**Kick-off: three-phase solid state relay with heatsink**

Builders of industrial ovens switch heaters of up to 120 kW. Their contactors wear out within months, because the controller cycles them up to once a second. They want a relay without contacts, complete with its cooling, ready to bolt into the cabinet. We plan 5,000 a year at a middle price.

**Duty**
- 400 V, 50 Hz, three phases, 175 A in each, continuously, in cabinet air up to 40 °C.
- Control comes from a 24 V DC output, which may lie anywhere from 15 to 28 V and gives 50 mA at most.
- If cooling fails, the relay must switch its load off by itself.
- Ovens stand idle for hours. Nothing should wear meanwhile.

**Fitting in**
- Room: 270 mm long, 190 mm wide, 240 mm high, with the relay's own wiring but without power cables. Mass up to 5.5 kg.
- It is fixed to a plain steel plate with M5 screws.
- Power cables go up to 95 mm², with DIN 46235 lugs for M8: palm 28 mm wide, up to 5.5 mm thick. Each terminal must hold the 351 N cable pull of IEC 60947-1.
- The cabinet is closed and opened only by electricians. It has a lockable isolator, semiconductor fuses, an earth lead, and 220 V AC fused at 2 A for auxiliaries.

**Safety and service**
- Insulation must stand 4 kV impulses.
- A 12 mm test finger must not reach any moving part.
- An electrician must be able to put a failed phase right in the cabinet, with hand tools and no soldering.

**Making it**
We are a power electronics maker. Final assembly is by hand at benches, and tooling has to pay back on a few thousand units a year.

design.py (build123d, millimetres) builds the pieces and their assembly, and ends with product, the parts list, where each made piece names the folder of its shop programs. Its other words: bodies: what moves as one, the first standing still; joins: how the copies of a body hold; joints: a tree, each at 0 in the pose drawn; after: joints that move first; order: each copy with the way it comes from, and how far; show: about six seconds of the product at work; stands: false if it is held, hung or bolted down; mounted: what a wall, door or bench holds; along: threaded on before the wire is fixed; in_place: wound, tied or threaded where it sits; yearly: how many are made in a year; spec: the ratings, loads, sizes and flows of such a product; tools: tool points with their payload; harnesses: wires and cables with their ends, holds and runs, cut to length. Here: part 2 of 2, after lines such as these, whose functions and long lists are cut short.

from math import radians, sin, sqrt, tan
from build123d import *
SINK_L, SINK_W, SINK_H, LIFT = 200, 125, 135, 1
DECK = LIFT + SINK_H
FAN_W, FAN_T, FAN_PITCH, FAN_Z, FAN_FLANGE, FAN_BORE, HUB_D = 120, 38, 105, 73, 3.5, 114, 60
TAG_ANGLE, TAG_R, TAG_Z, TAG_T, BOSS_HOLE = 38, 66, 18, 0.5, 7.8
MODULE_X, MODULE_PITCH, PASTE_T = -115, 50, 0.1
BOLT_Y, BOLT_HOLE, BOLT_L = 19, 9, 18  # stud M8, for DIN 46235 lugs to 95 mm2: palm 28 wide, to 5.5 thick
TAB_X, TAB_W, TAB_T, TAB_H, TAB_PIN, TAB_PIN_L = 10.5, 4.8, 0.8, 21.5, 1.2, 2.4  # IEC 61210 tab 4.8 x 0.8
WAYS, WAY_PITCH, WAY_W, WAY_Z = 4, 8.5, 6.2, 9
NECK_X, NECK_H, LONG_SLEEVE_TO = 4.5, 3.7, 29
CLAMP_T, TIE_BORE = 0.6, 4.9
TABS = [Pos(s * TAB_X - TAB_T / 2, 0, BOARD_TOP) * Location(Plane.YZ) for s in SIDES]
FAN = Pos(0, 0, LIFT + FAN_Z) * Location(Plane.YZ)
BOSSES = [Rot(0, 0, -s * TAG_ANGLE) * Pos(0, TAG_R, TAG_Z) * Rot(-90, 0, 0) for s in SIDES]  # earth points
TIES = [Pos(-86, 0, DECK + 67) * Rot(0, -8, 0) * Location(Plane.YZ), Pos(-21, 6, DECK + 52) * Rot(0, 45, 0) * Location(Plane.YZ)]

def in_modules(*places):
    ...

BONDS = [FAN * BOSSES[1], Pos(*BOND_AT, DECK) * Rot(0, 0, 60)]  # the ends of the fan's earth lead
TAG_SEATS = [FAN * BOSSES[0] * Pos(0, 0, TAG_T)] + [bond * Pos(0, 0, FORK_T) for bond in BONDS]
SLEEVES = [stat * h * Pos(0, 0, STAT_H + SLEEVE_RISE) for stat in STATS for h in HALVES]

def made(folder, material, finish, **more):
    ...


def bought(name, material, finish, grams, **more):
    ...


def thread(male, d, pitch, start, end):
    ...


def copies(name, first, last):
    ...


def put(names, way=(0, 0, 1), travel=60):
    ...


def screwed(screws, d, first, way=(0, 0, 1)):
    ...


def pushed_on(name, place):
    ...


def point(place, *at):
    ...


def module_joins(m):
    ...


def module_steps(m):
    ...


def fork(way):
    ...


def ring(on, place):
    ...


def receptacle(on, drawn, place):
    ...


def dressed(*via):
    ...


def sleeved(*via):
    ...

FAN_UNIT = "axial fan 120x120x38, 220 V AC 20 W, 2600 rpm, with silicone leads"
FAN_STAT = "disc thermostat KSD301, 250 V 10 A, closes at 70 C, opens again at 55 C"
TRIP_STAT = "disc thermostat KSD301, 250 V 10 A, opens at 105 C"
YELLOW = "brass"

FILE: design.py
TAB_ENDS = ["plus1", "minus1", "plus2", "minus2", "plus3", "minus3"]

product = {
    "name": "Three-phase solid state relay on a fan-cooled heat sink",
    "yearly": 5000,
    "pieces": {
        "Heat sink": made("heat_sink", "aluminium 6063-T6", "aluminium"),
        "Foot": made("foot", "steel DC01", "nickel"),
        "Baseplate": made("baseplate", "copper ETP", "nickel"),
        "Substrate": made("substrate", "ceramic Al2O3", "white ceramic"),
        "Copper foil": made("foil", "copper ETP", "copper"),
        "Electrode": made("electrode", "copper ETP", "tin", set=True),
        "Bridge strap": made("strap", "copper ETP", "tin"),
        "Trigger lead": made("trigger_lead", "copper ETP", "tin"),
        "Housing": made("housing", "PBT-GF30 V0", "#26282b plastic"),
        "Bush": made("bush", "brass C260", "brass"),
        "Gel": made("gel", "silicone gel", "clear"),
        "Trigger board": made("trigger_board", "FR4", "green"),
        "Control tab": made("control_tab", "brass C260", "tin"),
        "Potting": made("potting", "cast epoxy", "black plastic"),
        "Module lid": made("module_lid", "PBT-GF30 V0", "#26282b plastic"),
        "Cover": made("cover", "PC V0", "#6b3f1f clear"),
        "Terminal block": made("terminal_block", "PBT-GF30 V0", "black plastic", set=True),
        "Terminal link": made("link", "brass C260", "brass"),
        "Block shield": made("block_shield", "PC V0", "clear"),
        "Thyristor": bought("thyristor chip 20 x 14 between molybdenum buffers, 1600 V 140 A mean, junction to 150 C, 100 W lost",
                            "molybdenum", "steel", 4),
        "LED": bought("red 3 mm indicator LED on an 11 mm spacer, 2 V 10 mA", "PC", "red plastic", 0.4),
        "Thermal paste": bought("thermal paste, 0.1 mm film, 3 W/mK", "silicone", "white plastic", 0.7),
        "Fan frame": bought(FAN_UNIT, "aluminium A380", "black paint", 420,
                            threads=[thread(False, 4, 0.7, point(boss, 0, 0, 0), point(boss, 0, 0, -BOSS_HOLE)) for boss in BOSSES]),
        "Impeller": bought(FAN_UNIT, "PBT-GF30 V0", "black plastic", 100),
        "Guard": bought("wire finger guard for a 120 mm fan, eyes on a 105 square", "steel", "chrome", 28),
        "Cable tie": bought("cable tie 2.5 x 100", "PA6", "white plastic", 0.2, flexible=True),
        "Earth tag": bought("solder tag M4", "brass C260", "tin", 0.4),
        "Fan thermostat": bought(FAN_STAT, "bakelite", "black plastic", 4),
        "Fan thermostat cap": bought(FAN_STAT, "aluminium 1050-H14", "aluminium", 1),
        "Trip thermostat": bought(TRIP_STAT, "bakelite", "black plastic", 4),
        "Trip thermostat cap": bought(TRIP_STAT, "aluminium 1050-H14", "aluminium", 1),
        # each receptacle is a brass contact and its silicone sleeve, as one solid
        "Blue receptacle": bought("spade receptacle 4.8, insulated by a blue silicone sleeve", "brass C260", "#4f9be8 plastic", 0.8),
        "Green receptacle": bought("spade receptacle 4.8, insulated by a green silicone sleeve", "brass C260", "#35c793 plastic", 0.8),
        "Return receptacle": bought("spade receptacle 4.8 for 1.5 to 2.5 mm2 with green silicone sleeve", "brass C260", "#35c793 plastic", 1),
        "Terminal screw": bought("terminal screw M3x5 with captive square washer", "steel", YELLOW, 0.8,
                                 threads=[thread(True, 3, 0.5, (0, 0, -CLAMP_T), (0, 0, -5))]),
        "Slot nut": bought("square nut DIN 557 M5", "steel", "zinc steel", 1.5, threads=[thread(False, 5, 0.8, (0, 0, 0), (0, 0, -4))]),
        "Terminal nut": {"bought": "ISO4032 M8"},
        "Terminal bolt": {"bought": f"ISO4017 M8x{BOLT_L}"},
        "Foot screw": {"bought": "ISO7045 M5x10", "finish": YELLOW},
        "Module screw": {"bought": "ISO7045 M5x20", "finish": YELLOW},
        "Earth screw": {"bought": "ISO7045 M6x16", "finish": YELLOW},
        "Fan screw": bought("long pan head machine screw M4x50, cross recess, DIN 7985", "steel", YELLOW, 5,
                            threads=[thread(True, 4, 0.7, (0, 0, 0), (0, 0, -50))]),
        "Tag screw": {"bought": "ISO7045 M4x8"},
        "Thermostat screw": {"bought": "ISO7045 M3x8"},
        "Block screw": {"bought": "ISO7045 M3x10"},
        "Washer M3": bought("small plain washer 3.2 x 6 x 0.5, DIN 433", "steel", "zinc steel", 0.1),
        "Washer M4": {"bought": "ISO7089 M4", "finish": YELLOW},
        "Washer M5": {"bought": "ISO7089 M5", "finish": YELLOW},
        "Washer M6": {"bought": "ISO7089 M6", "finish": YELLOW},
        "Washer M8": {"bought": "ISO7089 M8"},
        "Spring washer M3": bought("split lock washer DIN 127 B3", "spring steel", "zinc steel", 0.1),
        "Spring washer M4": bought("split lock washer DIN 127 B4", "spring steel", YELLOW, 0.2),
        "Spring washer M5": bought("split lock washer DIN 127 B5", "spring steel", YELLOW, 0.4),
        "Spring washer M6": bought("split lock washer DIN 127 B6", "spring steel", YELLOW, 0.8),
        "Spring washer M8": bought("split lock washer DIN 127 B8", "spring steel", "zinc steel", 1.8),
    },
    "bodies": {"frame": [], "impeller": ["Impeller-1"]},
    "joints": [{"name": "fan", "type": "hinge", "on": "frame", "moves": "impeller", "at": point(FAN, 0, 0, FAN_T / 2), "axis": [1, 0, 0]}],
    "joins": [
        *[join for m in (1, 2, 3) for join in module_joins(m)],
        *[["Terminal block-1", link, "stake"] for link in copies("Terminal link", 1, WAYS)],
        ["Block shield-1", "Terminal block-1", "snap"],
        # sprung push-on contacts on the thermostats' brass tabs, which pull off again
        *[[sleeve, "Fan thermostat-1", "press"] for sleeve in copies("Blue receptacle", 1, 2)],
        *[[sleeve, "Trip thermostat-1", "press"] for sleeve in ("Return receptacle-1", "Green receptacle-1")],
    ],
    "order": [
        *[step for m in (1, 2, 3) for step in module_steps(m)],
        {"group": "block", "steps": [{"put": ["Terminal block-1"]}, put(copies("Terminal link", 1, WAYS)),
                                     put(copies("Terminal screw", 1, 2 * WAYS))]},
        {"put": ["Heat sink-1"]},
        put(copies("Slot nut", 1, 8), (1, 0, 0), SINK_L),
        put(copies("Foot", 1, 2), (0, -1, 0)), *screwed(copies("Foot screw", 1, 4), 5, 1, (0, -1, 0)),
        put(copies("Foot", 3, 4), (0, 1, 0)), *screwed(copies("Foot screw", 5, 8), 5, 5, (0, 1, 0)),
        *screwed(["Earth screw-1"], 6, 1),
        put(["Fan thermostat-1", "Fan thermostat cap-1"]), put(["Trip thermostat-1", "Trip thermostat cap-1"]),
        *screwed(copies("Thermostat screw", 1, 4), 3, 1),
        put("@block"), *screwed(copies("Block screw", 1, 2), 3, 5),
        put(["Fan frame-1", "Impeller-1"], (1, 0, 0)),
        put("Earth tag-1", tuple(TAG_SEATS[0].z_axis.direction), 30),
        *[put(name, tuple(seat.z_axis.direction), 30)
          for n, seat in enumerate(TAG_SEATS, 1) for name in (f"Spring washer M4-{4 + n}", f"Tag screw-{n}")],
        put("Guard-1", (1, 0, 0)), *screwed(copies("Fan screw", 1, 4), 4, 1, (1, 0, 0)),
        # receptacles come crimped to their leads; these three go on while the deck is still free
        pushed_on("Blue receptacle-1", SLEEVES[0]), pushed_on("Blue receptacle-2", SLEEVES[1]), pushed_on("Green receptacle-1", SLEEVES[3]),
        put(copies("Thermal paste", 1, 3)),  # spread on, not laid as a sheet
        put("@module 1"), put("@module 2"), put("@module 3"),
        *screwed(copies("Module screw", 1, 6), 5, 9),
        put(copies("Cover", 1, 3)), pushed_on("Return receptacle-1", SLEEVES[2]),
        {"put": copies("Cable tie", 1, 2), "in_place": "tied"}, put("Block shield-1", travel=15),
    ],
    "harnesses": [  # the deck runs too hot for PVC: leads, sleeving and the collars of the crimps are silicone, for 180 C
        {"name": "Control", "after": "Return receptacle-1",  # the three inputs in parallel; their return runs through the trip thermostat
         "ends": {**{name: {"on": f"Control tab-{n}", "by": "spade 4.8", "at": point(tab, 0, TAB_H - 1, TAB_T / 2),
                            "out": [0, 0, 1], "row": [0, 1, 0]} for n, (name, tab) in enumerate(zip(TAB_ENDS, in_modules(*TABS)), 1)},
                  # three leads, 1.6 mm2 together, share each of these two crimps for 1.5 to 2.5 mm2
                  "plus": {**fork(4), "mm2": 2.5},
                  "trip": {**receptacle("Trip thermostat-1", "Return receptacle-1", SLEEVES[2]), "mm2": 2.5,
                           "at": point(SLEEVES[2], NECK_X, 0, NECK_H), "out": [0, 0, 1]}},
         "holds": {f"tie{n}": {"by": f"Cable tie-{n}", "at": point(tie, 0, 0, 0), "along": tuple(tie.z_axis.direction),
                               "after": f"Cable tie-{n}"} for n, tie in enumerate(TIES, 1)},
         "runs": [["plus1", 96, [-165, 0, 194], [-130, 0, 200], "tie1"], ["minus1", 75, [-145, 1, 192], [-125, 2, 198], "tie1"],
                  ["plus2", 51, [-124, -5, 195], [-110, -5, 200], "tie1"], ["minus2", 29, [-100, 0, 196], "tie1"],
                  ["tie1", 69, [-52, 2, 204], "tie2"],
                  ["plus3", 68, [-73, -3, 195], [-50, -3, 200], "tie2"], ["minus3", 47, [-52, -3, 194], [-40, -3, 198], "tie2"],
                  ["tie2", 42, [-11, 2, 170], "trip"],
                  dressed("tie2", 98, [-15, 10, 180], [-19, 26, 170], [-30, 53, 157], [-38, 59, 151], [-44, 54, 148], [-41, 47, 147], "plus")],
         "wires": [*[["IN+", "plus.1", f"{end}.1", "AWG20 red silicone", 0.01] for end in TAB_ENDS[::2]],
                   *[["IN-", "trip.1", f"{end}.1", "AWG20 white silicone", 0.01] for end in TAB_ENDS[1::2]]]},
        {"name": "Control return", "after": "Green receptacle-1",
         "ends": {"trip": receptacle("Trip thermostat-1", "Green receptacle-1", SLEEVES[3]), "minus": fork(3)},
         "runs": [["trip", 42, [-43, 22, 149], "minus"]],
         "wires": [["0V", "trip.1", "minus.1", "AWG20 white silicone", 0.03]]},
        {"name": "Fan feed", "after": "Green receptacle-1",
         "ends": {"live": fork(1), "switch": receptacle("Fan thermostat-1", "Blue receptacle-2", SLEEVES[1])},
         "runs": [sleeved("live", 50, [-42, 12, 141], [-44, -3, 142], "switch")],
         "wires": [["L", "live.1", "switch.1", "AWG20 black silicone", 0.14]]},
        {"name": "Fan leads", "after": "Green receptacle-1",
         "ends": {"fan": {"on": "Fan frame-1", "by": "lead", "at": [6, -47, 117], "out": [0.6, -0.6, 0.5]},
                  "switch": receptacle("Fan thermostat-1", "Blue receptacle-1", SLEEVES[0]), "neutral": fork(2)},
         "holds": {"split": {"at": [12, -46, 144], "along": [-1, 0.6, 0.6]}},
         "runs": [sleeved("fan", 46, [20, -59, 126], [19, -54, 138], "split"), sleeved("split", 18, "switch"),
                  sleeved("split", 106, [3, -32, 146], [-7, -22, 144], [-20, -15, 143], [-32, -6, 142], [-36, 12, 141], [-41, 22, 143], "neutral")],
         "wires": [["FAN", "fan.1", "switch.1", "AWG20 black silicone", 0.14], ["N", "fan.2", "neutral.1", "AWG20 black silicone", 0.14]]},
        {"name": "Fan earth", "after": "Earth tag-1",
         "ends": {"fan": ring("Fan frame-1", BONDS[0]), "sink": ring("Heat sink-1", BONDS[1])},
         "runs": [dressed("fan", 66, [14, 61, 115], [2, 68, 122], [-16, 69, 135], "sink")],
         "wires": [["PE", "fan.1", "sink.1", "0.75 mm2 green-yellow silicone"]]},
    ],
    "stands": False,  # bolted into a cabinet
    "mounted": copies("Foot", 1, 4),
    "show": [{"light": True, "seconds": 1}, {"move": {"fan": 2160}, "seconds": 5, "steady": True}],
    # At 200 A in 40 C air the trip thermostat stands at about 96 C, the hottest base at 115 C and its junctions at 130 C.
    # The ratings are the load's, with 10 kA behind the cabinet's semiconductor fuses. The fan's 220 V, fused in the cabinet too,
    # and the control's 12 to 32 V come in at the terminal block's free screws
    "spec": {"volts": 400, "amps": 200, "hz": 50, "ka": 10, "bil_kv": 4, "watts_lost": 600, "cooling": "AF", "ip": 0, "grams": 4970,
             "size": [245, None, None],
             "loads": [{"on": "Terminal bolt-3", "newtons": 351, "way": [0, 1, 0]}],  # IEC 60947-1 pull on a 95 mm2 cable
             "mates": [["Baseplate-1", "module 34"], ["Heat sink-1", "sink 34", [MODULE_X, 0, DECK], [0, 0, 1]],
                       ["Terminal bolt-1", "stud M8"]],
             "swap": {"pull": [0, 0, 1], "grip": "Housing-2", "release": "screws", "live": False, "tools": True}},
}
